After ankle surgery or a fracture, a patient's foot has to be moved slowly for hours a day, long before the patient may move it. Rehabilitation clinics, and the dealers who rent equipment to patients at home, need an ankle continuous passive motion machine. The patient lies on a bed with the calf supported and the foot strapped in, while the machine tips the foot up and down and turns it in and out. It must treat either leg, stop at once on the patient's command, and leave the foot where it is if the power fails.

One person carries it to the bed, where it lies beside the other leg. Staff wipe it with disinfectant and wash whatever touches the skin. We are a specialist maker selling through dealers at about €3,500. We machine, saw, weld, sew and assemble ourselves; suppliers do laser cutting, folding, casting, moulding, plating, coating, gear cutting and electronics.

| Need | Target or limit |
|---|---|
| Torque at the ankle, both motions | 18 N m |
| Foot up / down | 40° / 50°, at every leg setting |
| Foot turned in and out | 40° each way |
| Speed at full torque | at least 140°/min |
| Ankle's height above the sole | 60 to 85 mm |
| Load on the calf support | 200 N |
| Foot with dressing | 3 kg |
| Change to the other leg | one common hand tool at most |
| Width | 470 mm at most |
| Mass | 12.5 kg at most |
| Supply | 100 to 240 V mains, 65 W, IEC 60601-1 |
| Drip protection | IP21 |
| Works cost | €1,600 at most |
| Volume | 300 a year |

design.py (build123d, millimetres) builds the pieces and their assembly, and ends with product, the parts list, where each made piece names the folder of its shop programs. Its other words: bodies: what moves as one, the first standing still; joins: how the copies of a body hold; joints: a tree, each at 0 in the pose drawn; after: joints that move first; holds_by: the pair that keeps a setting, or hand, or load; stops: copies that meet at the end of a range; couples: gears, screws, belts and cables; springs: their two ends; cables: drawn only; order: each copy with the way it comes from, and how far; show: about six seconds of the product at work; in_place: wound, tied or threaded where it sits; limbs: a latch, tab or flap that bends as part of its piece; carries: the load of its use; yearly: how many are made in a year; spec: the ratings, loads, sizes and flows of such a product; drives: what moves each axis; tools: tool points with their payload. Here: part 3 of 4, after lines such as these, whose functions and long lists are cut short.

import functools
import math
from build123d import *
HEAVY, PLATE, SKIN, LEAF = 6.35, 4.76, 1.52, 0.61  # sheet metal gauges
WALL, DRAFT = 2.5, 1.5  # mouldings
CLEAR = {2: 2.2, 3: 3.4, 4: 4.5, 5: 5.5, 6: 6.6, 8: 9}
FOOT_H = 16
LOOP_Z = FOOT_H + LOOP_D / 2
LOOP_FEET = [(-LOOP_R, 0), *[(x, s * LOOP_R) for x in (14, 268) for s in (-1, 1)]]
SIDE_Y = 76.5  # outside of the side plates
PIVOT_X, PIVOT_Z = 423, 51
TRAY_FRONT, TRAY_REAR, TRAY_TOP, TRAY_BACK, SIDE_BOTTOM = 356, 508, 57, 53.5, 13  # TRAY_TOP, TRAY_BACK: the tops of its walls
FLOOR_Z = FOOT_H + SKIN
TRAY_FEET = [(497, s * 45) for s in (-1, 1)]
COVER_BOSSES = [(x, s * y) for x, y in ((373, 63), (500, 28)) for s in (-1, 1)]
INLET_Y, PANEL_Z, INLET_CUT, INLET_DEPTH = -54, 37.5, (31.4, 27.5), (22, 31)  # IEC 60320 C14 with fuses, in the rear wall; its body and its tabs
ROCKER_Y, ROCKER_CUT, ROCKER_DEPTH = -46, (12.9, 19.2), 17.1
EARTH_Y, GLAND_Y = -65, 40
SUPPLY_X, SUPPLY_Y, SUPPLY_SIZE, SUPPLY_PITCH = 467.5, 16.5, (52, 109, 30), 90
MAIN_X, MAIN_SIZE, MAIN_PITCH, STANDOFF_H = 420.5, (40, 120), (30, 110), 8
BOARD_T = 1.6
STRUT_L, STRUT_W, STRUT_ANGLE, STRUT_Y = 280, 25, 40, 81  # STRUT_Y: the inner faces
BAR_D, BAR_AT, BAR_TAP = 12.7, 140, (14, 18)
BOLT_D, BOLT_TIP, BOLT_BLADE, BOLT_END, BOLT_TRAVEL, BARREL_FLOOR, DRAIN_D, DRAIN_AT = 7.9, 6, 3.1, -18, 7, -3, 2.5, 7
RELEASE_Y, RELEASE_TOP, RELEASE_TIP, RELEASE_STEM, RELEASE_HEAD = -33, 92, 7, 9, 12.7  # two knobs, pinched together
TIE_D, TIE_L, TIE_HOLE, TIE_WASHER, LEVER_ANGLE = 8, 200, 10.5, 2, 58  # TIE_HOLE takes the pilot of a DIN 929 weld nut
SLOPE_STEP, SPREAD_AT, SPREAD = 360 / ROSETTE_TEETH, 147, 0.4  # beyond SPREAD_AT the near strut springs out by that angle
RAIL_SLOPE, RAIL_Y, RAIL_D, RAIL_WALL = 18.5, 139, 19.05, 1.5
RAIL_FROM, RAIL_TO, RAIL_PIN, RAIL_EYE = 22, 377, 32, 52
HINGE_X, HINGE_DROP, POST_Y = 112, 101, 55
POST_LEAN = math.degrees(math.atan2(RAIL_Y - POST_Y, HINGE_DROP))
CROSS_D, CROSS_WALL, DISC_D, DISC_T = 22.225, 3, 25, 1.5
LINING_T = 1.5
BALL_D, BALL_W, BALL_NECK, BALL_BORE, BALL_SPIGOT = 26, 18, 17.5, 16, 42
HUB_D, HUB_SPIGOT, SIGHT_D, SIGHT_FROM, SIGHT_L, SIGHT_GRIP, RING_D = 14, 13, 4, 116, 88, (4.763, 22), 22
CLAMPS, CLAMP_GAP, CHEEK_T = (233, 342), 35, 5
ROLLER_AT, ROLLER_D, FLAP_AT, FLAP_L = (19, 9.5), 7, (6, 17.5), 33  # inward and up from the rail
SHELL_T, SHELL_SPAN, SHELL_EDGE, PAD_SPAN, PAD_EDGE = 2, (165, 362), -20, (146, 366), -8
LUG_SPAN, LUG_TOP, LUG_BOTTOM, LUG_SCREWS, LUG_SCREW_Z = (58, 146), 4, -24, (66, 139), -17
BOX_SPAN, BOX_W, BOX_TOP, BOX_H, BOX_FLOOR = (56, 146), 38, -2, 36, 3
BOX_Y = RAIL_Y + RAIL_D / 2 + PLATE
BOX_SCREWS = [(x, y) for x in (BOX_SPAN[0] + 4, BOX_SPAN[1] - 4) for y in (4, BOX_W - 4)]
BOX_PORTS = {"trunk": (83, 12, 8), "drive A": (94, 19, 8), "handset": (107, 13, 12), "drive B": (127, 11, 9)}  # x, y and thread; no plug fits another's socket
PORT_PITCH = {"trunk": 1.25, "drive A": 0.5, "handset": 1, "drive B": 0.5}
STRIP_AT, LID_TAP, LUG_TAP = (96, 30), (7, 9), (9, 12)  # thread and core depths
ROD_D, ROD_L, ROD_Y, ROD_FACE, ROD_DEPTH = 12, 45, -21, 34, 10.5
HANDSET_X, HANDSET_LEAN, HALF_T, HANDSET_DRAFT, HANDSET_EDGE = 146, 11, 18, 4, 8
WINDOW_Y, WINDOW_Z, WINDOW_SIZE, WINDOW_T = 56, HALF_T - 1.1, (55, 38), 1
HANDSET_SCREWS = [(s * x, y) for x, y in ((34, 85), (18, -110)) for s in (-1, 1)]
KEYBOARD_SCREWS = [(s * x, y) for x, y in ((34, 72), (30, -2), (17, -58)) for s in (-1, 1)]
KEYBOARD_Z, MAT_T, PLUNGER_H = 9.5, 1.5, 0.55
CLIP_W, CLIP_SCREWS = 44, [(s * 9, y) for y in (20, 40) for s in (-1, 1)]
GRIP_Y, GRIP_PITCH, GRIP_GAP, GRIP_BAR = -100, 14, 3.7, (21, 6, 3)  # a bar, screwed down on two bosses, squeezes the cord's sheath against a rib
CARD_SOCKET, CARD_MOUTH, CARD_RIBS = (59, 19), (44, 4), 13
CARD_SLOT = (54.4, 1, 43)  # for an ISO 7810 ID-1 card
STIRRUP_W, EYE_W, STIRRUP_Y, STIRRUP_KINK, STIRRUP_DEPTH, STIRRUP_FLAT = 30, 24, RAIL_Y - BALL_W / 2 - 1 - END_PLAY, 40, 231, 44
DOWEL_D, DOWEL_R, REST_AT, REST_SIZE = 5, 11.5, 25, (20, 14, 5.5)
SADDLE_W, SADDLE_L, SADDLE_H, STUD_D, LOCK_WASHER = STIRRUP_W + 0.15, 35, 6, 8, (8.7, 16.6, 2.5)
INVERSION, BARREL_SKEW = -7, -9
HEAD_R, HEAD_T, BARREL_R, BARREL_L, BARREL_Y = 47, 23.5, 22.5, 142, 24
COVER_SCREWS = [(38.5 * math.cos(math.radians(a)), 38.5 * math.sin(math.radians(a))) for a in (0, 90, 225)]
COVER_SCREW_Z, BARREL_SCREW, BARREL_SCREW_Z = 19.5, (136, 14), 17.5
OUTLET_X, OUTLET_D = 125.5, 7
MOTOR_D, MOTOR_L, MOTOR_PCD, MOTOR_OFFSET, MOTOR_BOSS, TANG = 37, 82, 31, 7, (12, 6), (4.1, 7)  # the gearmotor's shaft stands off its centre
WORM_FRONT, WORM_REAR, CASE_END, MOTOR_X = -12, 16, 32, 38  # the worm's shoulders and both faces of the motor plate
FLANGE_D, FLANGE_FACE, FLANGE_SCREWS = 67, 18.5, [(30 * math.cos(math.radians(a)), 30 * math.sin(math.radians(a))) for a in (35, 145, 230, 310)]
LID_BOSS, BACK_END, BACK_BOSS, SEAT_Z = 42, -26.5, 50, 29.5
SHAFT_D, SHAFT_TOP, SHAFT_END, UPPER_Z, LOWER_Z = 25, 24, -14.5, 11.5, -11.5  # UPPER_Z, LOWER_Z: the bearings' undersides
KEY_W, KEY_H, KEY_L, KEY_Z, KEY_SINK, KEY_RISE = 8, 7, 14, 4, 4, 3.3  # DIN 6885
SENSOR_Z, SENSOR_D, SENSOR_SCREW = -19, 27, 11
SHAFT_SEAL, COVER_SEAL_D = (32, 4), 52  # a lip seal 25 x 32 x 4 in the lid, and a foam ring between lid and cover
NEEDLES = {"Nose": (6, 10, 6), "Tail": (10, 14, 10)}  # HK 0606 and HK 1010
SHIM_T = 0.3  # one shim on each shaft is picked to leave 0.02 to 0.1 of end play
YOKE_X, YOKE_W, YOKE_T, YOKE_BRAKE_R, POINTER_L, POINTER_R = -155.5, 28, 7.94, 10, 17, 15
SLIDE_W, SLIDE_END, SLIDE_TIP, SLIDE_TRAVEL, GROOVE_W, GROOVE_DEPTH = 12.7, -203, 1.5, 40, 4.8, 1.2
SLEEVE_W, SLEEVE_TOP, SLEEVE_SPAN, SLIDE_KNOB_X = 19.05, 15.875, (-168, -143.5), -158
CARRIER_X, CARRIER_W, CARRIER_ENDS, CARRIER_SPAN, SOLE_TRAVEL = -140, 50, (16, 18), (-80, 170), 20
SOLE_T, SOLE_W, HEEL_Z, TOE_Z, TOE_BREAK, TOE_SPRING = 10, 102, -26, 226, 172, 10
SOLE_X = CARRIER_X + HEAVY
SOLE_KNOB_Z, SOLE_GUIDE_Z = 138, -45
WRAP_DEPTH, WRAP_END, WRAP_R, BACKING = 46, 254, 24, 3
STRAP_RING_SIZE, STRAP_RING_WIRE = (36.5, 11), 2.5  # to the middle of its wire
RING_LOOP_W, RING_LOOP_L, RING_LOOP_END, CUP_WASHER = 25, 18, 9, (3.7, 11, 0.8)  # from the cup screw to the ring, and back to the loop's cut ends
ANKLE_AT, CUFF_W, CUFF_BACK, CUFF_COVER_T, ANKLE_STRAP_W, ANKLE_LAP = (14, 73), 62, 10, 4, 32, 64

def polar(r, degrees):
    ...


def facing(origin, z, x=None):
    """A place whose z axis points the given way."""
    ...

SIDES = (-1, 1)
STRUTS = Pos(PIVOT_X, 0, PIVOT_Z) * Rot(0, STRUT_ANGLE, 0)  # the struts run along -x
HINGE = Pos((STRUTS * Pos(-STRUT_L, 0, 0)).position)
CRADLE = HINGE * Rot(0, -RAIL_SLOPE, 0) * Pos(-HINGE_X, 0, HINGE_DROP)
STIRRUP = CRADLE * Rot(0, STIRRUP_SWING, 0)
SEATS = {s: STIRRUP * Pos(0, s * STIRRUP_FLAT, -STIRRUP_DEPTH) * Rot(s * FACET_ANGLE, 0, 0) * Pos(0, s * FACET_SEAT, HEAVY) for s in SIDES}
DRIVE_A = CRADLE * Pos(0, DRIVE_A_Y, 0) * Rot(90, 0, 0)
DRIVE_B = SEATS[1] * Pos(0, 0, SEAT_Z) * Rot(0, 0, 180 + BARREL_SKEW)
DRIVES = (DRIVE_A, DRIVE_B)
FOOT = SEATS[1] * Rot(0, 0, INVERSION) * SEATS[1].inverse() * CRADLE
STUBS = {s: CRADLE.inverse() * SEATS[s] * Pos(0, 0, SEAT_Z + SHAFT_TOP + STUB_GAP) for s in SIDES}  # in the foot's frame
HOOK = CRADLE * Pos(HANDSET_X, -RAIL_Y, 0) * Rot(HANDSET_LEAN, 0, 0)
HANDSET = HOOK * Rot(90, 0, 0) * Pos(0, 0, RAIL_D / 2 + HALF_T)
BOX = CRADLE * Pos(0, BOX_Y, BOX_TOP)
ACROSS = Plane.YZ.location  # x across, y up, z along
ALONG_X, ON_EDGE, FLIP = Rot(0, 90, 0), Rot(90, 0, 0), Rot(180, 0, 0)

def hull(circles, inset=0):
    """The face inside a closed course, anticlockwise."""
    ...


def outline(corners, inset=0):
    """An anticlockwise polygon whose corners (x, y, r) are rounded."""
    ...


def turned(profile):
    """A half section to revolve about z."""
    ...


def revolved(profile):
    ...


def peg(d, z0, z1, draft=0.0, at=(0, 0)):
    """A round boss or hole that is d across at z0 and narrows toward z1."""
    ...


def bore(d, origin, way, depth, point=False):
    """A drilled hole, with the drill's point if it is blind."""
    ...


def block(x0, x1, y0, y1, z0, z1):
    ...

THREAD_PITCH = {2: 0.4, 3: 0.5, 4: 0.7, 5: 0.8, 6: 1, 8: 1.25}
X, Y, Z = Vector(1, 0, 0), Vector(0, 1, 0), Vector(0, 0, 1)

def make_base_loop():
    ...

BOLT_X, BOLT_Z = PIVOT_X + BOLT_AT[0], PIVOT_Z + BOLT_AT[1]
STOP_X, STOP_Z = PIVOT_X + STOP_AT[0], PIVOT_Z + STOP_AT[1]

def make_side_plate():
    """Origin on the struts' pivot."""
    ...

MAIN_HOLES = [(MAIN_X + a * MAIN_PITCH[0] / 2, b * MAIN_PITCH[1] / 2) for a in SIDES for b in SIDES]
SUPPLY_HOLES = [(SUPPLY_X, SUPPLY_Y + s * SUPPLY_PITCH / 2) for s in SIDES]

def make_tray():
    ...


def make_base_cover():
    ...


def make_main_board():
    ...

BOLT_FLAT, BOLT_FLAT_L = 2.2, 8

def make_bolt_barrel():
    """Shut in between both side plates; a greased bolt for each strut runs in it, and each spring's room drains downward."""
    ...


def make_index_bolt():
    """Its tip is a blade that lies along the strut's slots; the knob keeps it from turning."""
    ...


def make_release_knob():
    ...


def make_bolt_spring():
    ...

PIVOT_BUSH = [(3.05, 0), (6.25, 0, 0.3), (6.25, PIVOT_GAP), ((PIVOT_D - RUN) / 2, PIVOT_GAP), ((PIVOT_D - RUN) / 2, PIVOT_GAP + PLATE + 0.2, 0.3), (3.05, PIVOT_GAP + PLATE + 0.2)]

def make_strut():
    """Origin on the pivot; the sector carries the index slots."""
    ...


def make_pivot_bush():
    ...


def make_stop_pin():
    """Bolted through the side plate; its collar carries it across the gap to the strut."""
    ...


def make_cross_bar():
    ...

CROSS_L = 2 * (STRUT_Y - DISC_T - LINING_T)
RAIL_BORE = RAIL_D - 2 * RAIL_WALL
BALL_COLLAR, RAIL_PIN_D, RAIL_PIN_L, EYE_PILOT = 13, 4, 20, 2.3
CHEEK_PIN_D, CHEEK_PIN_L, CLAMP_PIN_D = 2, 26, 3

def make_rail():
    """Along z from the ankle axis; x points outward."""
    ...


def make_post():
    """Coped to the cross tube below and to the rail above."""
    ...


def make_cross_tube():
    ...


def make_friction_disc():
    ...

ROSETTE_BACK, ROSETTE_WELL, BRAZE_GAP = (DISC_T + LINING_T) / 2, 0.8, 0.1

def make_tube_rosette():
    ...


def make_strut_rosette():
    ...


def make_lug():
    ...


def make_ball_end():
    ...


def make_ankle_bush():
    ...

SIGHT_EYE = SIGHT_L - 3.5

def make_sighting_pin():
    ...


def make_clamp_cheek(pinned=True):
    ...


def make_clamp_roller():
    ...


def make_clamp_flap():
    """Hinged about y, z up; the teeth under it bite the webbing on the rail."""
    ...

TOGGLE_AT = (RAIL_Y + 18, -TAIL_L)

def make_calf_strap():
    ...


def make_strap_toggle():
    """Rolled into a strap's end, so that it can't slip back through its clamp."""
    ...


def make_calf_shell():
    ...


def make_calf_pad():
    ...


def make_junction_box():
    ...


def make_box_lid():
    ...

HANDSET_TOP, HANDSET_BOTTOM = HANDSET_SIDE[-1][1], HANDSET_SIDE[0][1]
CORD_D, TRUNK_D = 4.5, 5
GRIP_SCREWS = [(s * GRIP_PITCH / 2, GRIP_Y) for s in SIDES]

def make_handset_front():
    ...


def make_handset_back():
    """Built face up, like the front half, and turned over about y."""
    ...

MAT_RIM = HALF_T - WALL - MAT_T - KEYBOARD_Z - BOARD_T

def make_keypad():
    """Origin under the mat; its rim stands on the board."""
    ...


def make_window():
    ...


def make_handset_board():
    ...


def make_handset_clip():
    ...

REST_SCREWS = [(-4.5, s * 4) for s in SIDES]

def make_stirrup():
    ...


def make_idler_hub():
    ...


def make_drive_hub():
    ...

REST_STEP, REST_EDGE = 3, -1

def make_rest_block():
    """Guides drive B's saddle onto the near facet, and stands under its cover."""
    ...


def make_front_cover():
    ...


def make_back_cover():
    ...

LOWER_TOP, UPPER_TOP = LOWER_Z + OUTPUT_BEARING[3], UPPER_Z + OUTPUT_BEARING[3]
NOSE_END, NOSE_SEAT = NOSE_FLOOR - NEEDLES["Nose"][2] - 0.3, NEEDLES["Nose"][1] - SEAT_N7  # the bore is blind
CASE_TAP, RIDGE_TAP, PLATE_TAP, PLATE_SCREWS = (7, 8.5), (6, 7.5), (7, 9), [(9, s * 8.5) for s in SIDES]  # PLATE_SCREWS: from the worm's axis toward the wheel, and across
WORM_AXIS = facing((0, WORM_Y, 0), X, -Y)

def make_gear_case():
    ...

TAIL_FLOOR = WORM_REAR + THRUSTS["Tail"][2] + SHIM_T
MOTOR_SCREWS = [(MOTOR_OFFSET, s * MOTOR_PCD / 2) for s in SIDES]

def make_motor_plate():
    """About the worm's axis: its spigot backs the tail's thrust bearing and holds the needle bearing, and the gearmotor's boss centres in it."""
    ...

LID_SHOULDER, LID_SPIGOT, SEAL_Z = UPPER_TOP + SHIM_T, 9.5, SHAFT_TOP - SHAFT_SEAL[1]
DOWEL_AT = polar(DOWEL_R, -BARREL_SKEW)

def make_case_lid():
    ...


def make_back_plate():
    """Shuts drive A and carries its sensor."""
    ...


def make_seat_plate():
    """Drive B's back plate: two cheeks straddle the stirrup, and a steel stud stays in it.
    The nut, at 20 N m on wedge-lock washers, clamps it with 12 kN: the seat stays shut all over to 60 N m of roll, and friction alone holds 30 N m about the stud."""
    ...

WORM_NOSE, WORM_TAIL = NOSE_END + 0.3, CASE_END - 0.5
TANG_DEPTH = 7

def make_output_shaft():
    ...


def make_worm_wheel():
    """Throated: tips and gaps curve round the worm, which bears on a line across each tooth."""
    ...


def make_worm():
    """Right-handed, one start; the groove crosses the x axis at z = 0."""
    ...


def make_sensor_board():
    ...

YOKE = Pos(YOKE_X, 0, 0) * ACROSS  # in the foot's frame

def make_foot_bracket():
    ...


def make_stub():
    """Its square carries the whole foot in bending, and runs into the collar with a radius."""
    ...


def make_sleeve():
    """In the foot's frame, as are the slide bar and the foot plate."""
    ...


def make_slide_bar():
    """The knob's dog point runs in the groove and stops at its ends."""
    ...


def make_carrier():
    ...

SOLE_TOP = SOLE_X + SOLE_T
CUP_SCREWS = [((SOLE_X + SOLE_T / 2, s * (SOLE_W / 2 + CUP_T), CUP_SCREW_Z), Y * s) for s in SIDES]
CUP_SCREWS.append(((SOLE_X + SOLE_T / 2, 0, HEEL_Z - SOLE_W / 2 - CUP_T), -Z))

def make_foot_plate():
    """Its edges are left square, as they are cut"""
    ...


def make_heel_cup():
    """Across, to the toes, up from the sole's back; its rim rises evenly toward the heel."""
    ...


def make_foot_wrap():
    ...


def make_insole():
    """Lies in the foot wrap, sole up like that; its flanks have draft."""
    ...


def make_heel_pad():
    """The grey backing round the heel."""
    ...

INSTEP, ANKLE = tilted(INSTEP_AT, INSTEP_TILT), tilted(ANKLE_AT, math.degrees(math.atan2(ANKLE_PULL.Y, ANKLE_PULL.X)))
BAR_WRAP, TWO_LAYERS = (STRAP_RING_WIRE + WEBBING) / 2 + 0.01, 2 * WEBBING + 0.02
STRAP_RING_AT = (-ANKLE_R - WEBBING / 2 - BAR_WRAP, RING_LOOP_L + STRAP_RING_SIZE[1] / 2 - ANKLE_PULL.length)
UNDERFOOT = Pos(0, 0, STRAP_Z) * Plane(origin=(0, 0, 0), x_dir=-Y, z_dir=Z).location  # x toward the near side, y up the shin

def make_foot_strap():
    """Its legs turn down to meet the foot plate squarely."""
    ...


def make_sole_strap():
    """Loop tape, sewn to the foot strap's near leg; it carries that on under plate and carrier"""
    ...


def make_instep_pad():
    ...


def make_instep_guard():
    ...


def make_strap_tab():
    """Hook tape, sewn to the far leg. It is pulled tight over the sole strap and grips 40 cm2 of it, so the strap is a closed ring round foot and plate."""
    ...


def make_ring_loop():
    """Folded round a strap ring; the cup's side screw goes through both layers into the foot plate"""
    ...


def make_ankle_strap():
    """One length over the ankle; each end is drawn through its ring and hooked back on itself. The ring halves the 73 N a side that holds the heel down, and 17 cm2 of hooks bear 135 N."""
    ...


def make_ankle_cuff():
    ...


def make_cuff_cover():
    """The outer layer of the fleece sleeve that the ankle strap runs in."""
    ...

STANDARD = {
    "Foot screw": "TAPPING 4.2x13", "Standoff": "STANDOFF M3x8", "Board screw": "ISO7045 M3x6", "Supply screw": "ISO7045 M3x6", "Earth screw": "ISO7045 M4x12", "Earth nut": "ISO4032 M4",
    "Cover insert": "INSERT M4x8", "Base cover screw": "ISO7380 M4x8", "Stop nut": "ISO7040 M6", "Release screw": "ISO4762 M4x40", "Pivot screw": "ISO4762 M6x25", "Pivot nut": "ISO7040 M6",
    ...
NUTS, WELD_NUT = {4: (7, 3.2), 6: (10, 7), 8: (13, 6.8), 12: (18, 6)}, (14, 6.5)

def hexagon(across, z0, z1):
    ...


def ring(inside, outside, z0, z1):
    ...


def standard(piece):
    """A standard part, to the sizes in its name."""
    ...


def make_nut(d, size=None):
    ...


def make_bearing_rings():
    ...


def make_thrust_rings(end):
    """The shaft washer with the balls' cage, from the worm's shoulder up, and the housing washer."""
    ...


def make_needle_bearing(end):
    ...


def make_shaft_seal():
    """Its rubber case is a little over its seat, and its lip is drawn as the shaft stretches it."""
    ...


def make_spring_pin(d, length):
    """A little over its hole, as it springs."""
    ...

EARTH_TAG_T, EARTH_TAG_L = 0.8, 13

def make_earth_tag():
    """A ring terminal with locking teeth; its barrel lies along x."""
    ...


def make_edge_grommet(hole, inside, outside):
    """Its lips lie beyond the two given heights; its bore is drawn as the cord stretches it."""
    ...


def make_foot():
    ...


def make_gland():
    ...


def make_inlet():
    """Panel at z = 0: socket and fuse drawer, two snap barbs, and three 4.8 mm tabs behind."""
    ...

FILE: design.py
def make_rocker():
    """Panel at z = 0; its two tabs lie along x."""
    with BuildPart() as part:
        add([block(-9.5, 9.5, -6.35, 6.35, -11, 0), block(-10.5, 10.5, -7.5, 7.5, 0, 2), *[block(s * 3.1, s * 3.9, -2.4, 2.4, -ROCKER_DEPTH, -11) for s in SIDES]])
        extrude(Plane.XZ * outline([(-8.3, 2, 0), (8.3, 2, 0), (8.3, 5, 0), (-8.3, 3, 0)]), 5, both=True)
    return part.part


def make_supply():
    w, length, h = SUPPLY_SIZE
    with BuildPart() as part:
        add(block(-w / 2, w / 2, -length / 2, length / 2, 0, h))
        add([block(-w / 2, w / 2, s * (length / 2 - 11), s * length, 18, h) for s in SIDES], mode=Mode.SUBTRACT)
        add([bore(3, (0, s * SUPPLY_PITCH / 2, 0), Z, 7) for s in SIDES], mode=Mode.SUBTRACT)
    return part.part


LEVER_HUB, LEVER_SOCKET = 27, 19
LEVER_L = 63


def make_tie_rod():
    """Locked in the lever; its other end screws into the nut on the far strut."""
    return revolved([(0, 0), (TIE_D / 2, 0, 0.8), (TIE_D / 2, TIE_L, 0.8), (0, TIE_L)])


def make_clamp_lever():
    with BuildPart() as part:
        revolve(turned([(TIE_D / 2, 0), (8, 0), (8, 3), (10, 5), (9.5, LEVER_HUB, 2), (0, LEVER_HUB), (0, LEVER_SOCKET), (TIE_D / 2, LEVER_SOCKET)]), Axis.Z)
        for x, z, w, h in ((5.5, 18, 15, 13), (LEVER_L, 35.5, 11, 5)):
            with BuildSketch(Plane.YZ.offset(x)):
                with Locations((0, z)):
                    RectangleRounded(w, h, 2.2)
        loft()
    return part.part


KNOB_STUD, KNOB_H, KNOB_POINT = 14, 11, 1.6


def make_knob():
    with BuildPart() as part:
        revolve(turned([(0, -KNOB_STUD), (2.1, -KNOB_STUD), (2.1, KNOB_POINT - KNOB_STUD), (3, KNOB_POINT - KNOB_STUD), (3, 0), (7, 0), (7, 2), (15, 2, 0.5), (15, 2 + KNOB_H, 1), (0, 2 + KNOB_H)]), Axis.Z)
        with BuildSketch(Plane.XY.offset(2)):
            with PolarLocations(15, 30):
                Rectangle(1.2, 1.2, rotation=45)
        extrude(amount=KNOB_H, mode=Mode.SUBTRACT)
    return part.part


THUMB_L, THUMB_HEAD = 40, (16, 3.5)


def make_thumb_screw():
    d, h = THUMB_HEAD
    with BuildPart() as part:
        revolve(turned([(0, -THUMB_L), (2, -THUMB_L, 0.4), (2, 0), (d / 2, 0, 0.3), (d / 2, h, 0.3), (0, h)]), Axis.Z)
        with BuildSketch():
            with PolarLocations(d / 2, 24):
                Rectangle(0.7, 0.7, rotation=45)
        extrude(amount=h, mode=Mode.SUBTRACT)
    return part.part


def make_strap_ring():
    with BuildPart() as part:
        with BuildSketch(mode=Mode.PRIVATE) as middle:
            RectangleRounded(*STRAP_RING_SIZE, 2)
        with BuildSketch(Plane.YZ):
            with Locations((-STRAP_RING_SIZE[1] / 2, 0)):
                Circle(STRAP_RING_WIRE / 2)
        sweep(path=middle.wire())
    return part.part


def make_guide_screw():
    with BuildPart() as part:
        revolve(turned([(0, -6), (2, -6, 0.4), (2, 0), (3, 0), (3, 6.5), (6, 6.5), (6, 9, 0.6), (0, 9)]), Axis.Z)
        add(hexagon(3, 7, 9), mode=Mode.SUBTRACT)
    return part.part


def make_rail_plug():
    return revolved([(0, -10), (RAIL_BORE / 2 + 0.05, -10, 1), (RAIL_BORE / 2 + 0.05, 0), (RAIL_D / 2, 0), (RAIL_D / 2, 2, 0.8), (0, 2)])


def make_boot():
    """A gland whose cap nut closes a collet on the cable, and runs out into a bend guard; its bore is drawn as the cable holds it open."""
    r = BOX_PORTS["trunk"][2] / 2
    with BuildPart() as part:
        add([hexagon(11, 0, 3), hexagon(11, 4, 11), revolved([(0, -BOX_FLOOR - 2), (r, -BOX_FLOOR - 2), (r, 0), (4.5, 0), (4.5, 11), (3.2, 32), (0, 32)])])
        add(peg(TRUNK_D, -BOX_FLOOR - 2, 32), mode=Mode.SUBTRACT)
    return part.part


TRUNK_RUN, TRUNK_TIES, CABLE_TIE = (STRUT_Y - TRUNK_D / 2 - 0.1, -9.5), (185, 122), (3.6, 1)  # along the far strut's inner face, under the cross bar


def make_cable_tie():
    """Round the far strut and the trunk cable, and its head; x across, y up."""
    (width, thick), half, outside = CABLE_TIE, STRUT_W / 2, STRUT_Y + PLATE
    held = [(outside, -half, 0), (outside, half, 0), (STRUT_Y, half, 0), (*TRUNK_RUN, TRUNK_D / 2 + 0.1), (STRUT_Y, -half, 0)]
    with BuildPart() as part:
        extrude(hull(held, -thick), width / 2, both=True)
        add(block(STRUT_Y, outside, -half - 4, -half, -2.5, 2.5))
        extrude(hull(held), width, both=True, mode=Mode.SUBTRACT)
    return part.part


def make_connector(d):
    """A socket with that thread in the box's floor, and its keyed plug."""
    nut = 0.6 * d
    return revolved([(2.3, -BOX_FLOOR), (d / 2, -BOX_FLOOR), (d / 2, 0), (nut, 0), (nut, 12), (nut - 0.6, 12), (nut - 0.6, 24, 0.6), (0.3 * d + 1, 24), (3.2, 40), (2.3, 40)])


def make_terminal_strip():
    with BuildPart() as part:
        add(block(-17, 17, -4.5, 4.5, 0, 9))
        with BuildSketch(Plane.XY.offset(9)):
            with Locations((-10.5, 0), (10.5, 0)), GridLocations(3, 4.5, 4, 2):
                Circle(1)
        extrude(amount=-3, mode=Mode.SUBTRACT)
        add(peg(CLEAR[3], 0, 9), mode=Mode.SUBTRACT)
    return part.part


RING_WIRE, EYE_R, EYE_OUT, LINK_WIRE, LINKS = 1.4, 3.4, 5, 0.9, 9
RING_AT = Vector(0, -SIGHT_FROM - SIGHT_EYE, -(RING_D - RING_WIRE) / 2 - 0.05)  # in the cradle's frame, as is the eye
EYE_AT = Vector(RAIL_EYE, -RAIL_Y - RAIL_D / 2 - EYE_OUT, 0)
CHAIN_ENDS = RING_AT + X * ((RING_D - RING_WIRE) / 2), EYE_AT - Y * EYE_R


def make_key_ring():
    with BuildPart() as part:
        Torus((RING_D - RING_WIRE) / 2, RING_WIRE / 2)
    return part.part


def make_screw_eye():
    with BuildPart() as part:
        with Locations((0, 0, EYE_OUT)):
            Torus(EYE_R, 0.6, rotation=(0, 90, 0))
        revolve(turned([(0, -5), (1.45, -3), (1.45, 0), (2.2, 0), (2.2, 0.6), (1, 0.6), (1, EYE_OUT - EYE_R), (0, EYE_OUT - EYE_R)]), Axis.Z)
    return part.part


def make_chain():
    """Along x, with its end links flat."""
    span, reach = (CHAIN_ENDS[1] - CHAIN_ENDS[0]).length, 0.9
    pitch = (span + 2 * reach) / LINKS
    with BuildSketch() as link:
        SlotOverall(pitch + 2 * LINK_WIRE - 0.1, 4.6)
        SlotOverall(pitch - 0.1, 4.6 - 2 * LINK_WIRE, mode=Mode.SUBTRACT)
    with BuildPart() as part:
        for k in range(LINKS):
            extrude(link.face().moved(Pos((k + 0.5) * pitch - reach, 0, 0) * Rot(90 * (k % 2), 0, 0)), LINK_WIRE / 2, both=True)
    return part.part


def make_display():
    return block(-31, 31, -21.5, 21.5, 0, 3.2)


def make_card_socket():
    """Its front plate fills the notch in the handset; two horns and a comb of ribs guide the card."""
    w, h, slot = CARD_SOCKET[0] / 2 - 0.3, CARD_SOCKET[1] / 2, CARD_MOUTH[0] / 2
    with BuildPart() as part:
        add([block(-w, w, -3.5, -0.5, -h, h), block(0.5 - w, w - 0.5, -CARD_SLOT[2] - 2, -3.5, -7, 0), *[block(s * slot, s * w, -0.5, 7, -7.5, 6) for s in SIDES]])
        fillet(part.edges().group_by(Axis.Y)[-1], 1)
        for width, height, depth in ((*CARD_MOUTH, 10), CARD_SLOT):
            add(block(-width / 2, width / 2, -depth, 8, -3.5 - height / 2, height / 2 - 3.5), mode=Mode.SUBTRACT)
        with GridLocations(CARD_MOUTH[0] / (CARD_RIBS + 1), 1, CARD_RIBS, 1):
            add(block(-0.6, 0.6, -10, -1, -3.5 - CARD_MOUTH[1] / 2, -3.5 - CARD_SLOT[1] / 2))
    return part.part


def make_grommet(hole, bore_d, wall):
    return revolved([(bore_d / 2, -wall - 1.7), (hole / 2 + 1.5, -wall - 1.7), (hole / 2 + 1.5, -wall - 0.2), (hole / 2, -wall - 0.2), (hole / 2, 0.1), (hole / 2 + 1, 0.1), (bore_d / 2 + 0.7, 13), (bore_d / 2, 13)])


def make_cord_clamp():
    with BuildPart() as part:
        with BuildSketch():
            SlotOverall(*GRIP_BAR[:2])
            with GridLocations(GRIP_PITCH, 1, 2, 1):
                Circle(1.6, mode=Mode.SUBTRACT)
        extrude(amount=GRIP_BAR[2])
    return part.part


def make_bedding_clip():
    """A sleeve on the cord along z, and two toothed jaws beside it."""
    with BuildPart() as part:
        add([ring(CORD_D, 7.5, -3, 3), block(3, 14, -2.5, 2.5, -0.6, 0.6)])
        extrude(Plane.XZ * outline([(12, -24, 0.5), (14, -24, 0.5), (23, 1, 1), (21, 2, 1), (17, -7, 0), (14, 3, 1), (12, 3, 1)]), 5, both=True)
    return part.part


def make_blanking_plug():
    return revolved([(0, -6), (ROD_D / 2, -6, 1), (ROD_D / 2, 0), (ROD_D / 2 + 0.4, 0), (ROD_D / 2 + 0.4, 9.5, 1), (0, 9.5)])


def make_gearmotor():
    """Flange on z = 0 and its shaft on the z axis; the body lies toward +z."""
    boss, boss_h = MOTOR_BOSS
    with BuildPart() as part:
        add(revolved([(0, 0), (MOTOR_D / 2, 0, 0.5), (MOTOR_D / 2, 31), (17.3, 31), (17.3, MOTOR_L - 11), (15, MOTOR_L - 11), (15, MOTOR_L, 1), (0, MOTOR_L)]).moved(Pos(MOTOR_OFFSET, 0, 0)))
        add(peg(boss, -boss_h, 0))
        add([peg(6.1, -boss_h, 12), *[bore(3, at, Z, 6) for at in MOTOR_SCREWS]], mode=Mode.SUBTRACT)
    return part.part


def make_gearmotor_shaft():
    flats, tip = WORM_TAIL - MOTOR_X + 0.2, WORM_TAIL - MOTOR_X - TANG_DEPTH + 0.5
    with BuildPart() as part:
        revolve(turned([(0, tip), (3, tip, 0.4), (3, 11.9), (0, 11.9)]), Axis.Z)
        add([block(s * 2, s * 4, -4, 4, tip, flats) for s in SIDES], mode=Mode.SUBTRACT)
    return part.part


def make_key():
    with BuildPart() as part:
        with BuildSketch():
            SlotOverall(KEY_L, KEY_W)
        extrude(amount=KEY_H)
    return part.part


# ================================================================ places
BOLTS = [facing((BOLT_X, 0, BOLT_Z), Y * -s, Z) for s in SIDES]
EARTH = facing((TRAY_FRONT + SKIN, EARTH_Y, PANEL_Z), X, -Z)
INLET, ROCKER = facing((TRAY_REAR, INLET_Y, PANEL_Z), X, Y), facing((TRAY_FRONT, ROCKER_Y, PANEL_Z), -X, Z)
FEET = [*LOOP_FEET, *TRAY_FEET]
RAILS = [CRADLE * facing((0, s * RAIL_Y, 0), X, Y * s) for s in SIDES]
CLAMP_PLACES = [CRADLE * facing((x, s * RAIL_Y, 0), X * -s, Y * -s) for s in SIDES for x in CLAMPS]
FLAPS = [place * Pos(*FLAP_AT) * Rot(-90, 0, 0) for place in CLAMP_PLACES]
WORMS = [drive * WORM_AXIS for drive in DRIVES]
ROSETTES = HINGE * Pos(0, ROSETTE_BACK - STRUT_Y, 0)
HANDSET_BACK = HANDSET * Rot(0, 180, 0)

CORD_CLIP = HANDSET * Pos(-37, HANDSET_BOTTOM - 37, 10) * Rot(0, 0, 30) * ALONG_X * Rot(0, 0, 75)
LEVER = HINGE * facing((0, -STRUT_Y - PLATE - TIE_WASHER, 0), -Y, (polar(1, LEVER_ANGLE)[0], 0, -polar(1, LEVER_ANGLE)[1]))
SLIDE_KNOB = FOOT * Pos(SLIDE_KNOB_X, 0, SLIDE_W / 2 - GROOVE_DEPTH + KNOB_STUD)
SOLE_KNOB = FOOT * facing((CARRIER_X, 0, SOLE_KNOB_Z), -X)
REST = SEATS[-1] * Pos(0, REST_AT, 0)
STUB_TURN = {s: Rot(0, 0, s * (BARREL_SKEW - INVERSION)) for s in SIDES}  # each square lines up with the socket
FOOT_PARTS = FOOT * Pos(SOLE_X, 0, 0) * ACROSS
WRAP = FOOT * facing((SOLE_TOP + WRAP_DEPTH, 0, 0), -X, Z)
ANKLE_SIDES = [FOOT * ANKLE * Rot(0, turn, 0) for turn in (0, 180)]
PORTS = {name: BOX * Pos(x, y, -BOX_H) * FLIP for name, (x, y, _) in BOX_PORTS.items()}

if __name__ == "__main__":
    side_plate, foot, strut, pivot_bush, rail, post = make_side_plate(), make_foot(), make_strut(), make_pivot_bush(), make_rail(), make_post()
    ball_end, ankle_bush, plug, cheek, roller, flap = make_ball_end(), make_ankle_bush(), make_rail_plug(), make_clamp_cheek(), make_clamp_roller(), make_clamp_flap()
    calf_strap, toggle, stub, knob, pivot_washer, strap_ring = make_calf_strap(), make_strap_toggle(), make_stub(), make_knob(), ring(6.4, 18, 0, 1.6), make_strap_ring()
    case, lid, motor_plate, shaft, wheel, worm, key = make_gear_case(), make_case_lid(), make_motor_plate(), make_output_shaft(), make_worm_wheel(), make_worm(), make_key()
    motor, motor_shaft, sensor, front_cover, back_cover = make_gearmotor(), make_gearmotor_shaft(), make_sensor_board(), make_front_cover(), make_back_cover()
    output_rings, nose_rings, tail_rings, nose_needles, tail_needles = make_bearing_rings(), make_thrust_rings("Nose"), make_thrust_rings("Tail"), make_needle_bearing("Nose"), make_needle_bearing("Tail")
    worm_shim, output_shim, shaft_seal, cover_seal = ring(12, 18, -SHIM_T, 0), ring(31, 36.8, 0, SHIM_T), make_shaft_seal(), ring(LID_BOSS, COVER_SEAL_D, FLANGE_FACE, HEAD_T - WALL)
    index_bolt, bolt_spring, release_knob, stop_pin, rail_pin = make_index_bolt(), make_bolt_spring(), make_release_knob(), make_stop_pin(), make_spring_pin(RAIL_PIN_D, RAIL_PIN_L)
    clamp_pin, cheek_pin = make_spring_pin(CLAMP_PIN_D, CLAMP_GAP + 2 * CHEEK_T), make_spring_pin(CHEEK_PIN_D, CHEEK_PIN_L)
    outlet_grommet, cable_tie = make_edge_grommet(OUTLET_D, -WALL - 0.55, 0), make_cable_tie()
    ring_loop, cup_washer, chain_way = make_ring_loop(), ring(*CUP_WASHER[:2], 0, CUP_WASHER[2]), (CHAIN_ENDS[1] - CHAIN_ENDS[0]).normalized()
    assembly = Compound(children=[
        Pos(0, 0, LOOP_Z) * make_base_loop(),  # Base loop-1
        *[Pos(PIVOT_X, y, PIVOT_Z) * ON_EDGE * side_plate for y in (PLATE - SIDE_Y, SIDE_Y)],  # Side plate
        Pos() * make_tray(),  # Tray-1
        *[Pos(*at, FOOT_H) * foot for at in FEET],  # Foot
        *[Pos(*at, FOOT_H - 6) * FLIP * standard("Foot screw") for at in FEET],  # Foot screw
        *[Pos(*at, FOOT_H) * standard("Standoff") for at in MAIN_HOLES],  # Standoff
        Pos(MAIN_X, 0, FOOT_H + STANDOFF_H) * make_main_board(),  # Main board-1
        *[Pos(*at, FOOT_H + STANDOFF_H + BOARD_T) * standard("Board screw") for at in MAIN_HOLES],  # Board screw
        Pos(SUPPLY_X, SUPPLY_Y, FLOOR_Z) * make_supply(),  # Power supply-1
        *[Pos(*at, FOOT_H) * FLIP * standard("Supply screw") for at in SUPPLY_HOLES],  # Supply screw
        INLET * make_inlet(),  # Mains inlet-1
        ROCKER * make_rocker(),  # Rocker switch-1
        facing((TRAY_FRONT, EARTH_Y, PANEL_Z), -X) * standard("Earth screw"),  # Earth screw-1
        *[EARTH * Pos(0, 0, z) * standard("Earth nut") for z in (0, NUTS[4][1] + EARTH_TAG_T)],  # Earth nut
        EARTH * Pos(0, 0, NUTS[4][1]) * make_earth_tag(),  # Earth tag-1
        facing((TRAY_FRONT, GLAND_Y, PANEL_Z), -X, Z) * make_gland(),  # Gland-1
        facing((TRAY_FRONT + SKIN, GLAND_Y, PANEL_Z), X, Z) * make_nut(12),  # Gland nut-1
        Pos() * make_base_cover(),  # Base cover-1
        *[Pos(*at, FLOOR_Z) * FLIP * standard("Cover insert") for at in COVER_BOSSES],  # Cover insert
        *[Pos(*at, FOOT_H) * FLIP * standard("Base cover screw") for at in COVER_BOSSES],  # Base cover screw
        BOLTS[0] * make_bolt_barrel(),  # Bolt barrel-1
        *[place * index_bolt for place in BOLTS],  # Index bolt
        *[place * Pos(0, 0, BOLT_END) * bolt_spring for place in BOLTS],  # Bolt spring
        *[Pos(BOLT_X, -s * RELEASE_Y, BOLT_Z + BOLT_FLAT) * release_knob for s in SIDES],  # Release knob
        *[Pos(BOLT_X, -s * RELEASE_Y, RELEASE_TOP - 4) * standard("Release screw") for s in SIDES],  # Release screw
        *[facing((STOP_X, s * SIDE_Y, STOP_Z), Y * s, X) * stop_pin for s in SIDES],  # Stop pin
        *[facing((STOP_X, s * (SIDE_Y - PLATE), STOP_Z), Y * -s, X) * standard("Stop nut") for s in SIDES],  # Stop nut
        *[facing((PIVOT_X, s * SIDE_Y, PIVOT_Z), Y * s) * pivot_bush for s in SIDES],  # Pivot bush
        *[facing((PIVOT_X, s * (SIDE_Y + PIVOT_BUSH[-1][1]), PIVOT_Z), Y * s) * pivot_washer for s in SIDES],  # Pivot washer
        *[facing((PIVOT_X, s * (SIDE_Y + PIVOT_BUSH[-1][1] + 1.6), PIVOT_Z), Y * s) * standard("Pivot screw") for s in SIDES],  # Pivot screw
        *[facing((PIVOT_X, s * (SIDE_Y - PLATE), PIVOT_Z), Y * -s, X) * standard("Pivot nut") for s in SIDES],  # Pivot nut
        *[STRUTS * Pos(0, y, 0) * ON_EDGE * strut for y in (-STRUT_Y, STRUT_Y + PLATE)],  # Strut
        STRUTS * facing((-BAR_AT, 0, 0), Y) * make_cross_bar(),  # Cross bar-1
        *[STRUTS * facing((-BAR_AT, s * (STRUT_Y + PLATE), 0), Y * s) * standard("Cross bar screw") for s in SIDES],  # Cross bar screw
        *[STRUTS * Pos(-at, 0, 0) * ACROSS * cable_tie for at in TRUNK_TIES],  # Cable tie
        STRUTS * facing((-STRUT_L, STRUT_Y + PLATE, 0), Y, X) * make_nut(TIE_D, WELD_NUT),  # Weld nut-1
        LEVER * Pos(0, 0, LEVER_SOCKET - TIE_L) * make_tie_rod(),  # Tie rod-1
        HINGE * facing((0, -STRUT_Y - PLATE, 0), -Y) * ring(8.4, 24, 0, TIE_WASHER),  # Tie washer-1
        LEVER * make_clamp_lever(),  # Clamp lever-1
        CRADLE * Pos(HINGE_X, 0, -HINGE_DROP) * ON_EDGE * make_cross_tube(),  # Cross tube-1
        ROSETTES * facing((0, 0, 0), -Y, X) * make_tube_rosette(),  # Tube rosette-1
        ROSETTES * facing((0, 0, 0), Y, X) * Rot(0, 0, SLOPE_STEP / 2) * make_strut_rosette(),  # Strut rosette-1
        HINGE * facing((0, CROSS_L / 2, 0), Y) * make_friction_disc(),  # Friction disc-1
        HINGE * facing((0, CROSS_L / 2 + DISC_T, 0), Y) * ring(8.4, DISC_D, 0, LINING_T),  # Friction lining-1
        *[CRADLE * Pos(HINGE_X, s * POST_Y, -HINGE_DROP) * Rot(0, 0, 90 - 90 * s) * Rot(-POST_LEAN, 0, 0) * post for s in SIDES],  # Post
        *[place * rail for place in RAILS],  # Rail
        CRADLE * Pos(0, BOX_Y, 0) * ON_EDGE * make_lug(),  # Lug-1
        *[place * Pos(0, 0, RAIL_TO) * plug for place in RAILS],  # Rail plug
        *[place * ball_end for place in RAILS],  # Ball end
        *[place * facing((-BALL_W / 2, 0, 0), X) * ankle_bush for place in RAILS],  # Ankle bush
        *[place * facing((-RAIL_PIN_L / 2, 0, RAIL_PIN), X) * rail_pin for place in RAILS],  # Rail pin
        CRADLE * facing((0, -SIGHT_FROM, 0), -Y, X) * make_sighting_pin(),  # Sighting pin-1
        CRADLE * Pos(RING_AT) * ON_EDGE * make_key_ring(),  # Pin ring-1
        CRADLE * facing(EYE_AT + Y * EYE_OUT, -Y, X) * make_screw_eye(),  # Screw eye-1
        CRADLE * facing(CHAIN_ENDS[0], chain_way.cross(Z.cross(chain_way)), chain_way) * make_chain(),  # Chain-1
        *[place * Pos(0, 0, z) * cheek for place in CLAMP_PLACES for z in (-CLAMP_GAP / 2 - CHEEK_T, CLAMP_GAP / 2)],  # Clamp cheek
        *[place * Pos(*at, -CLAMP_GAP / 2 - CHEEK_T) * clamp_pin for place in CLAMP_PLACES for at in (ROLLER_AT, FLAP_AT)],  # Clamp pin
        *[place * facing((-CHEEK_PIN_L / 2, 0, s * (CLAMP_GAP + CHEEK_T) / 2), X) * cheek_pin for place in CLAMP_PLACES for s in SIDES],  # Cheek pin
        *[place * Pos(*ROLLER_AT) * roller for place in CLAMP_PLACES],  # Clamp roller
        *[place * flap for place in FLAPS],  # Clamp flap
        *[CRADLE * Pos(x, 0, 0) * ACROSS * calf_strap for x in CLAMPS],  # Calf strap
        *[CRADLE * Pos(x, s * TOGGLE_AT[0], TOGGLE_AT[1]) * ACROSS * toggle for x in CLAMPS for s in SIDES],  # Strap toggle
        CRADLE * Pos(SHELL_SPAN[0], 0, 0) * ACROSS * make_calf_shell(),  # Calf shell-1
        CRADLE * Pos(PAD_SPAN[0], 0, 0) * ACROSS * make_calf_pad(),  # Calf pad-1
        BOX * make_junction_box(),  # Junction box-1
        BOX * make_box_lid(),  # Box lid-1
        *[BOX * Pos(*at, SKIN) * standard("Box screw") for at in BOX_SCREWS],  # Box screw
        BOX * Pos(*STRIP_AT, BOX_FLOOR - BOX_H) * make_terminal_strip(),  # Terminal strip-1
        BOX * Pos(*STRIP_AT, BOX_FLOOR - BOX_H + 9) * standard("Strip screw"),  # Strip screw-1
        PORTS["trunk"] * make_boot(),  # Cable boot-1
        PORTS["drive A"] * make_connector(BOX_PORTS["drive A"][2]),  # Drive connector-1
        PORTS["drive B"] * make_connector(BOX_PORTS["drive B"][2]),  # Inversion connector-1
        PORTS["handset"] * make_connector(BOX_PORTS["handset"][2]),  # Handset connector-1
        *[CRADLE * facing((x, BOX_Y - PLATE, LUG_SCREW_Z), -Y) * standard("Lug screw") for x in LUG_SCREWS],  # Lug screw
        DRIVE_A * facing((ROD_FACE - ROD_DEPTH, ROD_Y, 0), X) * standard("Torque rod"),  # Torque rod-1
        HANDSET * make_handset_front(),  # Handset front-1
        HANDSET_BACK * make_handset_back(),  # Handset back-1
        CORD_CLIP * make_bedding_clip(),  # Bedding clip-1
        HANDSET * Pos(0, 0, KEYBOARD_Z) * make_handset_board(),  # Handset board-1
        HANDSET * Pos(0, WINDOW_Y, KEYBOARD_Z + BOARD_T) * make_display(),  # Display-1
        HANDSET * Pos(0, 0, KEYBOARD_Z + BOARD_T + MAT_RIM) * make_keypad(),  # Keypad-1
        HANDSET * Pos(0, WINDOW_Y, WINDOW_Z) * make_window(),  # Window-1
        HANDSET * Pos(0, HANDSET_TOP, 0) * make_card_socket(),  # Card socket-1
        HANDSET * facing((0, HANDSET_BOTTOM, 0), -Y) * make_grommet(8, CORD_D, WALL + 0.4),  # Cord grommet-1
        HANDSET * Pos(0, GRIP_Y, GRIP_GAP / 2) * make_cord_clamp(),  # Cord clamp-1
        *[HANDSET * Pos(*at, GRIP_GAP / 2 + GRIP_BAR[2]) * standard("Cord clamp screw") for at in GRIP_SCREWS],  # Cord clamp screw
        *[HANDSET * Pos(*at, KEYBOARD_Z + BOARD_T) * standard("Keyboard screw") for at in KEYBOARD_SCREWS],  # Keyboard screw
        *[HANDSET_BACK * Pos(*at, 2.5) * standard("Handset screw") for at in HANDSET_SCREWS],  # Handset screw
        HOOK * ACROSS * make_handset_clip(),  # Handset clip-1
        *[HANDSET_BACK * Pos(*at, HALF_T + LEAF) * standard("Clip screw") for at in CLIP_SCREWS],  # Clip screw
        STIRRUP * make_stirrup(),  # Stirrup-1
        CRADLE * facing((0, -STIRRUP_Y, 0), -Y) * make_idler_hub(),  # Idler hub-1
        CRADLE * facing((0, STIRRUP_Y, 0), Y, X) * make_drive_hub(),  # Drive hub-1
        CRADLE * facing((0, STIRRUP_Y - HEAVY, 0), -Y) * standard("Hub screw"),  # Hub screw-1
        REST * make_rest_block(),  # Rest block-1
        *[REST * Pos(*at, REST_SIZE[2] - REST_STEP) * standard("Rest screw") for at in REST_SCREWS],  # Rest screw
        DRIVE_B * Pos(0, 0, SENSOR_Z) * standard("Seat stud"),  # Seat stud-1
        SEATS[1] * Pos(0, 0, -HEAVY) * FLIP * ring(*LOCK_WASHER[:2], 0, LOCK_WASHER[2]),  # Seat washer-1
        SEATS[1] * Pos(0, 0, -HEAVY - LOCK_WASHER[2]) * FLIP * standard("Seat nut"),  # Seat nut-1
        DRIVE_B * Pos(*DOWEL_AT, -SEAT_Z - 5) * standard("Seat dowel"),  # Seat dowel-1
        DRIVE_B * facing((ROD_FACE, ROD_Y, 0), X) * make_blanking_plug(),  # Blanking plug-1
        *[drive * case for drive in DRIVES],  # Gear case
        *[drive * lid for drive in DRIVES],  # Case lid
        *[drive * Pos(0, 0, SEAL_Z) * shaft_seal for drive in DRIVES],  # Shaft seal
        *[drive * cover_seal for drive in DRIVES],  # Cover seal
        DRIVE_A * make_back_plate(),  # Back plate-1
        DRIVE_B * make_seat_plate(),  # Seat plate-1
        *[drive * facing((*at, s * FLANGE_FACE), Z * s) * standard("Flange screw") for drive in DRIVES for s in SIDES for at in FLANGE_SCREWS],  # Flange screw
        *[drive * Pos(0, 0, SENSOR_Z) * sensor for drive in DRIVES],  # Sensor board
        *[drive * Pos(0, s * SENSOR_SCREW, SENSOR_Z + BOARD_T) * standard("Sensor screw") for drive in DRIVES for s in SIDES],  # Sensor screw
        *[drive * shaft for drive in DRIVES],  # Output shaft
        *[drive * facing((SHAFT_D / 2 - KEY_SINK, 0, KEY_Z), X, Z) * key for drive in DRIVES],  # Key
        *[drive * wheel for drive in DRIVES],  # Worm wheel
        *[drive * Pos(0, 0, SHAFT_END) * standard("Magnet") for drive in DRIVES],  # Magnet
        *[drive * Pos(0, 0, z) * output_rings[0] for drive in DRIVES for z in (LOWER_Z, UPPER_Z)],  # Output bearing inner
        *[drive * Pos(0, 0, z) * output_rings[1] for drive in DRIVES for z in (LOWER_Z, UPPER_Z)],  # Output bearing outer
        *[drive * Pos(0, 0, UPPER_TOP) * output_shim for drive in DRIVES],  # Output shim
        *[place * worm for place in WORMS],  # Worm
        *[place * Pos(0, 0, NOSE_END) * nose_needles for place in WORMS],  # Nose needle bearing
        *[place * Pos(0, 0, WORM_FRONT) * FLIP * nose_rings[0] for place in WORMS],  # Nose thrust bearing inner
        *[place * Pos(0, 0, WORM_FRONT) * FLIP * nose_rings[1] for place in WORMS],  # Nose thrust bearing outer
        *[place * Pos(0, 0, WORM_REAR) * tail_rings[0] for place in WORMS],  # Tail thrust bearing inner
        *[place * Pos(0, 0, WORM_REAR) * tail_rings[1] for place in WORMS],  # Tail thrust bearing outer
        *[place * Pos(0, 0, TAIL_FLOOR) * worm_shim for place in WORMS],  # Worm shim
        *[place * Pos(0, 0, CASE_END - NEEDLES["Tail"][2]) * tail_needles for place in WORMS],  # Tail needle bearing
        *[place * motor_plate for place in WORMS],  # Motor plate
        *[place * Pos(*at, MOTOR_X) * standard("Motor plate screw") for place in WORMS for at in PLATE_SCREWS],  # Motor plate screw
        *[place * Pos(0, 0, MOTOR_X) * motor for place in WORMS],  # Gearmotor
        *[place * Pos(0, 0, MOTOR_X) * motor_shaft for place in WORMS],  # Gearmotor shaft
        *[place * Pos(*at, CASE_END) * FLIP * standard("Motor screw") for place in WORMS for at in MOTOR_SCREWS],  # Motor screw
        *[drive * front_cover for drive in DRIVES],  # Front cover
        *[drive * back_cover for drive in DRIVES],  # Back cover
        *[drive * facing((OUTLET_X, BARREL_Y - BARREL_R, 0), -Y) * outlet_grommet for drive in DRIVES],  # Outlet grommet
        *[drive * facing((*at, s * COVER_SCREW_Z), Z * s) * standard("Drive cover screw") for drive in DRIVES for s in SIDES for at in COVER_SCREWS[::2]],  # Drive cover screw
        *[drive * facing((*COVER_SCREWS[1], s * COVER_SCREW_Z), Z * s) * standard("Ridge screw") for drive in DRIVES for s in SIDES],  # Ridge screw
        *[drive * Pos(*BARREL_SCREW, BARREL_SCREW_Z) * standard("Barrel screw") for drive in DRIVES],  # Barrel screw
        FOOT * YOKE * make_foot_bracket(),  # Foot bracket-1
        *[FOOT * STUBS[s] * STUB_TURN[s] * stub for s in SIDES],  # Stub
        FOOT * STUBS[1] * Pos(0, 0, YOKE_T) * make_thumb_screw(),  # Stub screw-1
        FOOT * make_sleeve(),  # Sleeve-1
        *[place * knob for place in (SLIDE_KNOB, SOLE_KNOB)],  # Knob
        FOOT * make_slide_bar(),  # Slide bar-1
        FOOT * Pos(CARRIER_X, 0, 0) * ACROSS * make_carrier(),  # Carrier-1
        FOOT * make_foot_plate(),  # Foot plate-1
        FOOT * facing((SOLE_X, 0, SOLE_KNOB_Z), -X) * standard("Knob insert"),  # Knob insert-1
        FOOT * facing((SOLE_X, 0, SOLE_GUIDE_Z), -X) * standard("Guide insert"),  # Guide insert-1
        FOOT * facing((SOLE_X, 0, SOLE_GUIDE_Z), -X) * make_guide_screw(),  # Guide screw-1
        FOOT_PARTS * make_heel_cup(),  # Heel cup-1
        *[FOOT * facing(at, way) * Pos(0, 0, lift) * standard("Cup screw") for (at, way), lift in zip(CUP_SCREWS, (TWO_LAYERS + CUP_WASHER[2],) * 2 + (0,))],  # Cup screw
        *[FOOT * facing(at, way) * Pos(0, 0, TWO_LAYERS) * cup_washer for at, way in CUP_SCREWS[:2]],  # Cup washer
        WRAP * make_foot_wrap(),  # Foot wrap-1
        WRAP * make_insole(),  # Insole-1
        FOOT_PARTS * Pos(0, 0, SOLE_T) * make_heel_pad(),  # Heel pad-1
        *[place * facing((*STRAP_RING_AT, 0), X, Z) * strap_ring for place in ANKLE_SIDES],  # Strap ring
        *[place * ring_loop for place in ANKLE_SIDES],  # Ring loop
        FOOT * INSTEP * make_foot_strap(),  # Foot strap-1
        FOOT * INSTEP * make_instep_pad(),  # Instep pad-1
        FOOT * INSTEP * make_instep_guard(),  # Instep guard-1
        FOOT * UNDERFOOT * make_sole_strap(),  # Sole strap-1
        FOOT * UNDERFOOT * make_strap_tab(),  # Strap tab-1
        FOOT * ANKLE * make_ankle_strap(),  # Ankle strap-1
        FOOT * ANKLE * Pos(0, 0, CUFF_BACK) * make_ankle_cuff(),  # Ankle cuff-1
        FOOT * ANKLE * Pos(0, 0, CUFF_BACK) * make_cuff_cover(),  # Cuff cover-1
    ])


# ================================================================ product
def spot(frame, x=0, y=0, z=0):
    return [round(v, 3) for v in (frame * Pos(x, y, z)).position]


def way(frame, direction):
    return [round(v, 6) for v in (frame * Pos(direction)).position - frame.position]


def copies(piece, *numbers):
    return [f"{piece}-{n}" for n in numbers or (1,)]


def span(piece, first, last):
    return copies(piece, *range(first, last + 1))


def made(name, material, finish, **more):
    return name, {"folder": name.lower().replace(" ", "_"), "material": material, "finish": finish, **more}


def thread(male, d, start, end, pitch=None):
    return {"male": male, "d": d, "pitch": pitch or THREAD_PITCH[d], "from": list(start), "to": list(end)}


def port_thread(port):
    return [thread(True, BOX_PORTS[port][2], (0, 0, 0), (0, 0, -BOX_FLOOR), PORT_PITCH[port])]


def put(names, frame=Pos(), direction=Z, travel=40, **more):
    return {"put": [names] if isinstance(names, str) else names, "from": way(frame, direction), "travel": travel, **more}


def first(name):
    return {"put": [name]}


def pairs(names, host, how):
    return [[name, host, how] for name in names]


STEEL, INOX, FREE_INOX, ALUMINIUM, ACETAL = "mild steel S235", "stainless steel 304", "stainless steel 303", "aluminium 6061-T6", "acetal (POM)"
FRAME_STEEL, HARD_INOX, NICKEL = "structural steel S355", "stainless steel 420", "nickel"  # the bent pieces are S355MC, the cold-forming grade
ANODISED = "black anodised"
WHITE, SATIN, BLACK, GREY, WOOL, TAPE = "#ecece4 paint", "stainless steel", "#161616 plastic", "#d9dad6 plastic", "#ebeaf2 fabric", "#f2f0f0 fabric"
MOTOR = "DC gear motor 37 mm, 24 V 0.55 A 13 W, 270:1, 14 rpm, 2 N m, shaft 6 with two flats, 7 off centre, boss 12, with pulse encoder"

PIECES = dict([
    made("Base loop", STEEL, WHITE), made("Side plate", STEEL, WHITE), made("Tray", "steel DC01", WHITE), made("Base cover", "ABS V0", "#282636 plastic"), made("Main board", "FR4", "green"),
    made("Bolt barrel", "brass C360", "brass"), made("Index bolt", HARD_INOX, SATIN), made("Stop pin", HARD_INOX, SATIN), made("Bolt spring", INOX, SATIN), made("Release knob", "aluminium 7075-T6", ANODISED),
    made("Strut", INOX, SATIN), made("Pivot bush", "phosphor bronze", "bronze"), made("Cross bar", FREE_INOX, SATIN),
    made("Cross tube", INOX, SATIN), made("Tube rosette", INOX, SATIN), made("Strut rosette", INOX, SATIN),
    made("Friction disc", "brass C360", "nickel"), made("Post", INOX, SATIN), made("Rail", INOX, SATIN), made("Lug", INOX, SATIN),
    made("Ball end", FREE_INOX, SATIN), made("Ankle bush", ACETAL, BLACK), made("Sighting pin", FREE_INOX, SATIN),
    made("Clamp cheek", "PA6", "#2a2724 plastic"), made("Clamp roller", ACETAL, "white plastic"), made("Clamp flap", "PA6", "#2a2724 plastic"),
    made("Calf strap", "fabric", TAPE), made("Strap toggle", ACETAL, "white plastic"), made("Calf shell", "ABS", GREY), made("Calf pad", "felt", WOOL),
    made("Junction box", ALUMINIUM, ANODISED), made("Box lid", INOX, SATIN),
    made("Handset front", "ABS", GREY), made("Handset back", "ABS", GREY), made("Handset board", "FR4", "green"), made("Keypad", "silicone", "#6b6670 rubber"), made("Window", "acrylic", "clear"),
    made("Handset clip", "stainless spring steel 301", "blackened steel", flexible=True),
    made("Stirrup", FRAME_STEEL, NICKEL), made("Idler hub", FRAME_STEEL, NICKEL), made("Drive hub", FRAME_STEEL, NICKEL), made("Rest block", ACETAL, BLACK),
    made("Gear case", ALUMINIUM, "aluminium"), made("Case lid", ALUMINIUM, ANODISED), made("Motor plate", ALUMINIUM, "aluminium"),
    made("Back plate", ALUMINIUM, ANODISED), made("Seat plate", ALUMINIUM, ANODISED), made("Sensor board", "FR4", "green"),
    made("Output shaft", FREE_INOX, SATIN), made("Worm wheel", "phosphor bronze", "bronze"), made("Worm", "case-hardening steel 16MnCr5", "steel"),
    made("Front cover", "ABS V0", BLACK), made("Back cover", "ABS V0", BLACK),
    made("Foot bracket", FRAME_STEEL, NICKEL), made("Stub", "alloy steel 42CrMo4", NICKEL), made("Sleeve", FRAME_STEEL, NICKEL), made("Slide bar", INOX, SATIN), made("Carrier", INOX, SATIN),
    made("Foot plate", "ABS", GREY), made("Heel cup", "ABS", GREY), made("Foot wrap", "felt", WOOL), made("Insole", "foam", WOOL), made("Heel pad", "felt", "#b9b5b2 fabric"),
    made("Foot strap", "fabric", TAPE), made("Sole strap", "fabric", TAPE), made("Strap tab", "fabric", "#dcdcda fabric"), made("Ring loop", "fabric", TAPE),
    made("Instep pad", "foam", "#17151a fabric"), made("Instep guard", "PP", "#3a3748 plastic"), made("Ankle strap", "fabric", TAPE), made("Ankle cuff", "felt", WOOL), made("Cuff cover", "felt", WOOL),
])
# The magnets are magnetised across their diameter; metal threads without a lock nut, knob or lever take thread locker
# The gear cases are packed with synthetic worm gear grease, and shut: lid, back plate and motor plate lie on flange sealant, and the sensor's lead is potted in its hole
# The index bolts and the tie rod's thread are greased too
PIECES |= {name: {"bought": size, **({"finish": SATIN} if "screw" in name else {})} for name, size in STANDARD.items()}
PIECES |= {f"Output bearing {part}": {"bought": "BEARING 6805-2RS"} for part in ("inner", "outer")}
for end, thrust, needles in (("Nose", "F6-14M, 6 x 14 x 5, 2.4 kN static", "HK 0606, 6 x 10 x 6"), ("Tail", "F10-18M, 10 x 18 x 5.5, 3.5 kN static", "HK 1010, 10 x 14 x 10")):
    PIECES |= {f"{end} thrust bearing {part}": {"bought": f"thrust ball bearing {thrust}", "material": "bearing steel 100Cr6", "finish": "steel"} for part in ("inner", "outer")}
    PIECES[f"{end} needle bearing"] = {"bought": f"drawn cup needle roller bearing {needles}", "material": "bearing steel 100Cr6", "finish": "steel"}
PIECES |= {
    "Foot": {"bought": "rubber foot 16 x 16, screw-on", "material": "rubber", "finish": "black rubber", "grams": 3},
    "Power supply": {"bought": "medical power supply, enclosed, 100-240 V in, 24 V 65 W out", "finish": "black plastic", "grams": 310, "threads": [thread(False, 3, (0, s * SUPPLY_PITCH / 2, 0), (0, s * SUPPLY_PITCH / 2, 7)) for s in SIDES]},
    "Mains inlet": {"bought": "IEC 60320 C14 snap-in inlet 250 V 6 A with two fuses T 1 A", "material": "PA6", "finish": "black plastic", "grams": 18},
    "Rocker switch": {"bought": "SWITCH rocker"},
    "Gland": {"bought": "GLAND M12"},
    "Gland nut": {"bought": "ISO4035 M12x1.5"},
    "Pivot washer": {"bought": "washer ISO 7093 6.4 x 18 x 1.6", "material": INOX, "finish": SATIN},
    "Tie washer": {"bought": "washer ISO 7093 8.4 x 24 x 2", "material": INOX, "finish": SATIN},
    "Tie rod": {"bought": "stud bolt DIN 976-1 M8 x 200, 8.8, zinc plated", "material": "bolt steel 23MnB4", "finish": "zinc steel", "threads": [thread(True, TIE_D, (0, 0, 0), (0, 0, TIE_L))]},
    "Weld nut": {"bought": "hexagon weld nut DIN 929 M8", "material": INOX, "finish": SATIN, "threads": [thread(False, TIE_D, (0, 0, 0), (0, 0, WELD_NUT[1]))]},
    "Clamp lever": {"bought": f"adjustable clamping lever {LEVER_L} mm, M8", "material": "zinc", "finish": BLACK, "grams": 70, "threads": [thread(False, TIE_D, (0, 0, 0), (0, 0, LEVER_SOCKET))]},
    "Friction lining": {"bought": "friction washer 25 x 8.4 x 1.5, rigid moulded brake lining, friction 0.45", "material": "bakelite", "finish": "#4a4038 plastic"},
    "Clamp pin": {"bought": "coiled spring pin ISO 8750 3 x 45", "material": "stainless spring steel 301", "finish": SATIN},
    "Rail pin": {"bought": "coiled spring pin ISO 8748 4 x 20", "material": "stainless spring steel 301", "finish": SATIN},
    "Cheek pin": {"bought": "coiled spring pin ISO 8750 2 x 26", "material": "stainless spring steel 301", "finish": SATIN},
    "Earth tag": {"bought": "toothed crimp ring terminal M4, 1.5 mm2", "material": "brass", "finish": NICKEL},
    "Outlet grommet": {"bought": "gripping grommet for a 7 mm hole and a 4.5 mm cord", "material": "rubber", "finish": "black rubber"},
    "Rail plug": {"bought": "tube plug for 19 x 1.5", "material": "LDPE", "finish": BLACK},
    "Pin ring": {"bought": "split ring 22 mm", "material": "spring steel", "finish": "nickel"},
    "Screw eye": {"bought": "self-tapping screw eye 2.9 mm", "material": INOX, "finish": "nickel", "threads": [thread(True, 2.9, (0, 0, 0), (0, 0, -5), -1.1)]},
    "Chain": {"bought": "link chain, 0.9 mm wire", "material": INOX, "finish": "nickel"},
    "Terminal strip": {"bought": "terminal strip, 16 poles in two rows, 6 A", "material": "PA6", "finish": "grey plastic", "grams": 14},
    "Cable boot": {"bought": "cable gland M8 x 1.25 with bend guard, clamps 3 to 5.3 mm", "material": "PA6", "finish": BLACK, "threads": port_thread("trunk")},
    "Handset connector": {"bought": "circular connector M12, 5 poles, socket and plug", "material": "brass", "finish": "nickel", "grams": 22, "threads": port_thread("handset")},
    "Drive connector": {"bought": "keyed circular connector M8, 6 poles, 1.5 A, socket and plug", "material": "brass", "finish": BLACK, "grams": 11, "threads": port_thread("drive A")},
    "Inversion connector": {"bought": "keyed circular connector M9, 7 poles, 1 A, socket and plug", "material": "brass", "finish": BLACK, "grams": 13, "threads": port_thread("drive B")},
    "Display": {"bought": "graphic LCD 128 x 64, 5 V, I2C", "material": "glass", "finish": "#c9c2b8 plastic", "grams": 12},
    "Card socket": {"bought": "memory card socket with front plate", "material": "PBT-GF30", "finish": "#ecece6 plastic", "grams": 9},
    "Cord grommet": {"bought": "cord grommet for an 8 mm hole", "material": "rubber", "finish": "#dcdcd6 rubber"},
    "Cable tie": {"bought": "cable tie 3.6 x 140", "material": "PA6", "finish": "white plastic"},
    "Cord clamp": {"bought": "strain relief bar with two holes 14 mm apart", "material": "PA6", "finish": "white plastic"},
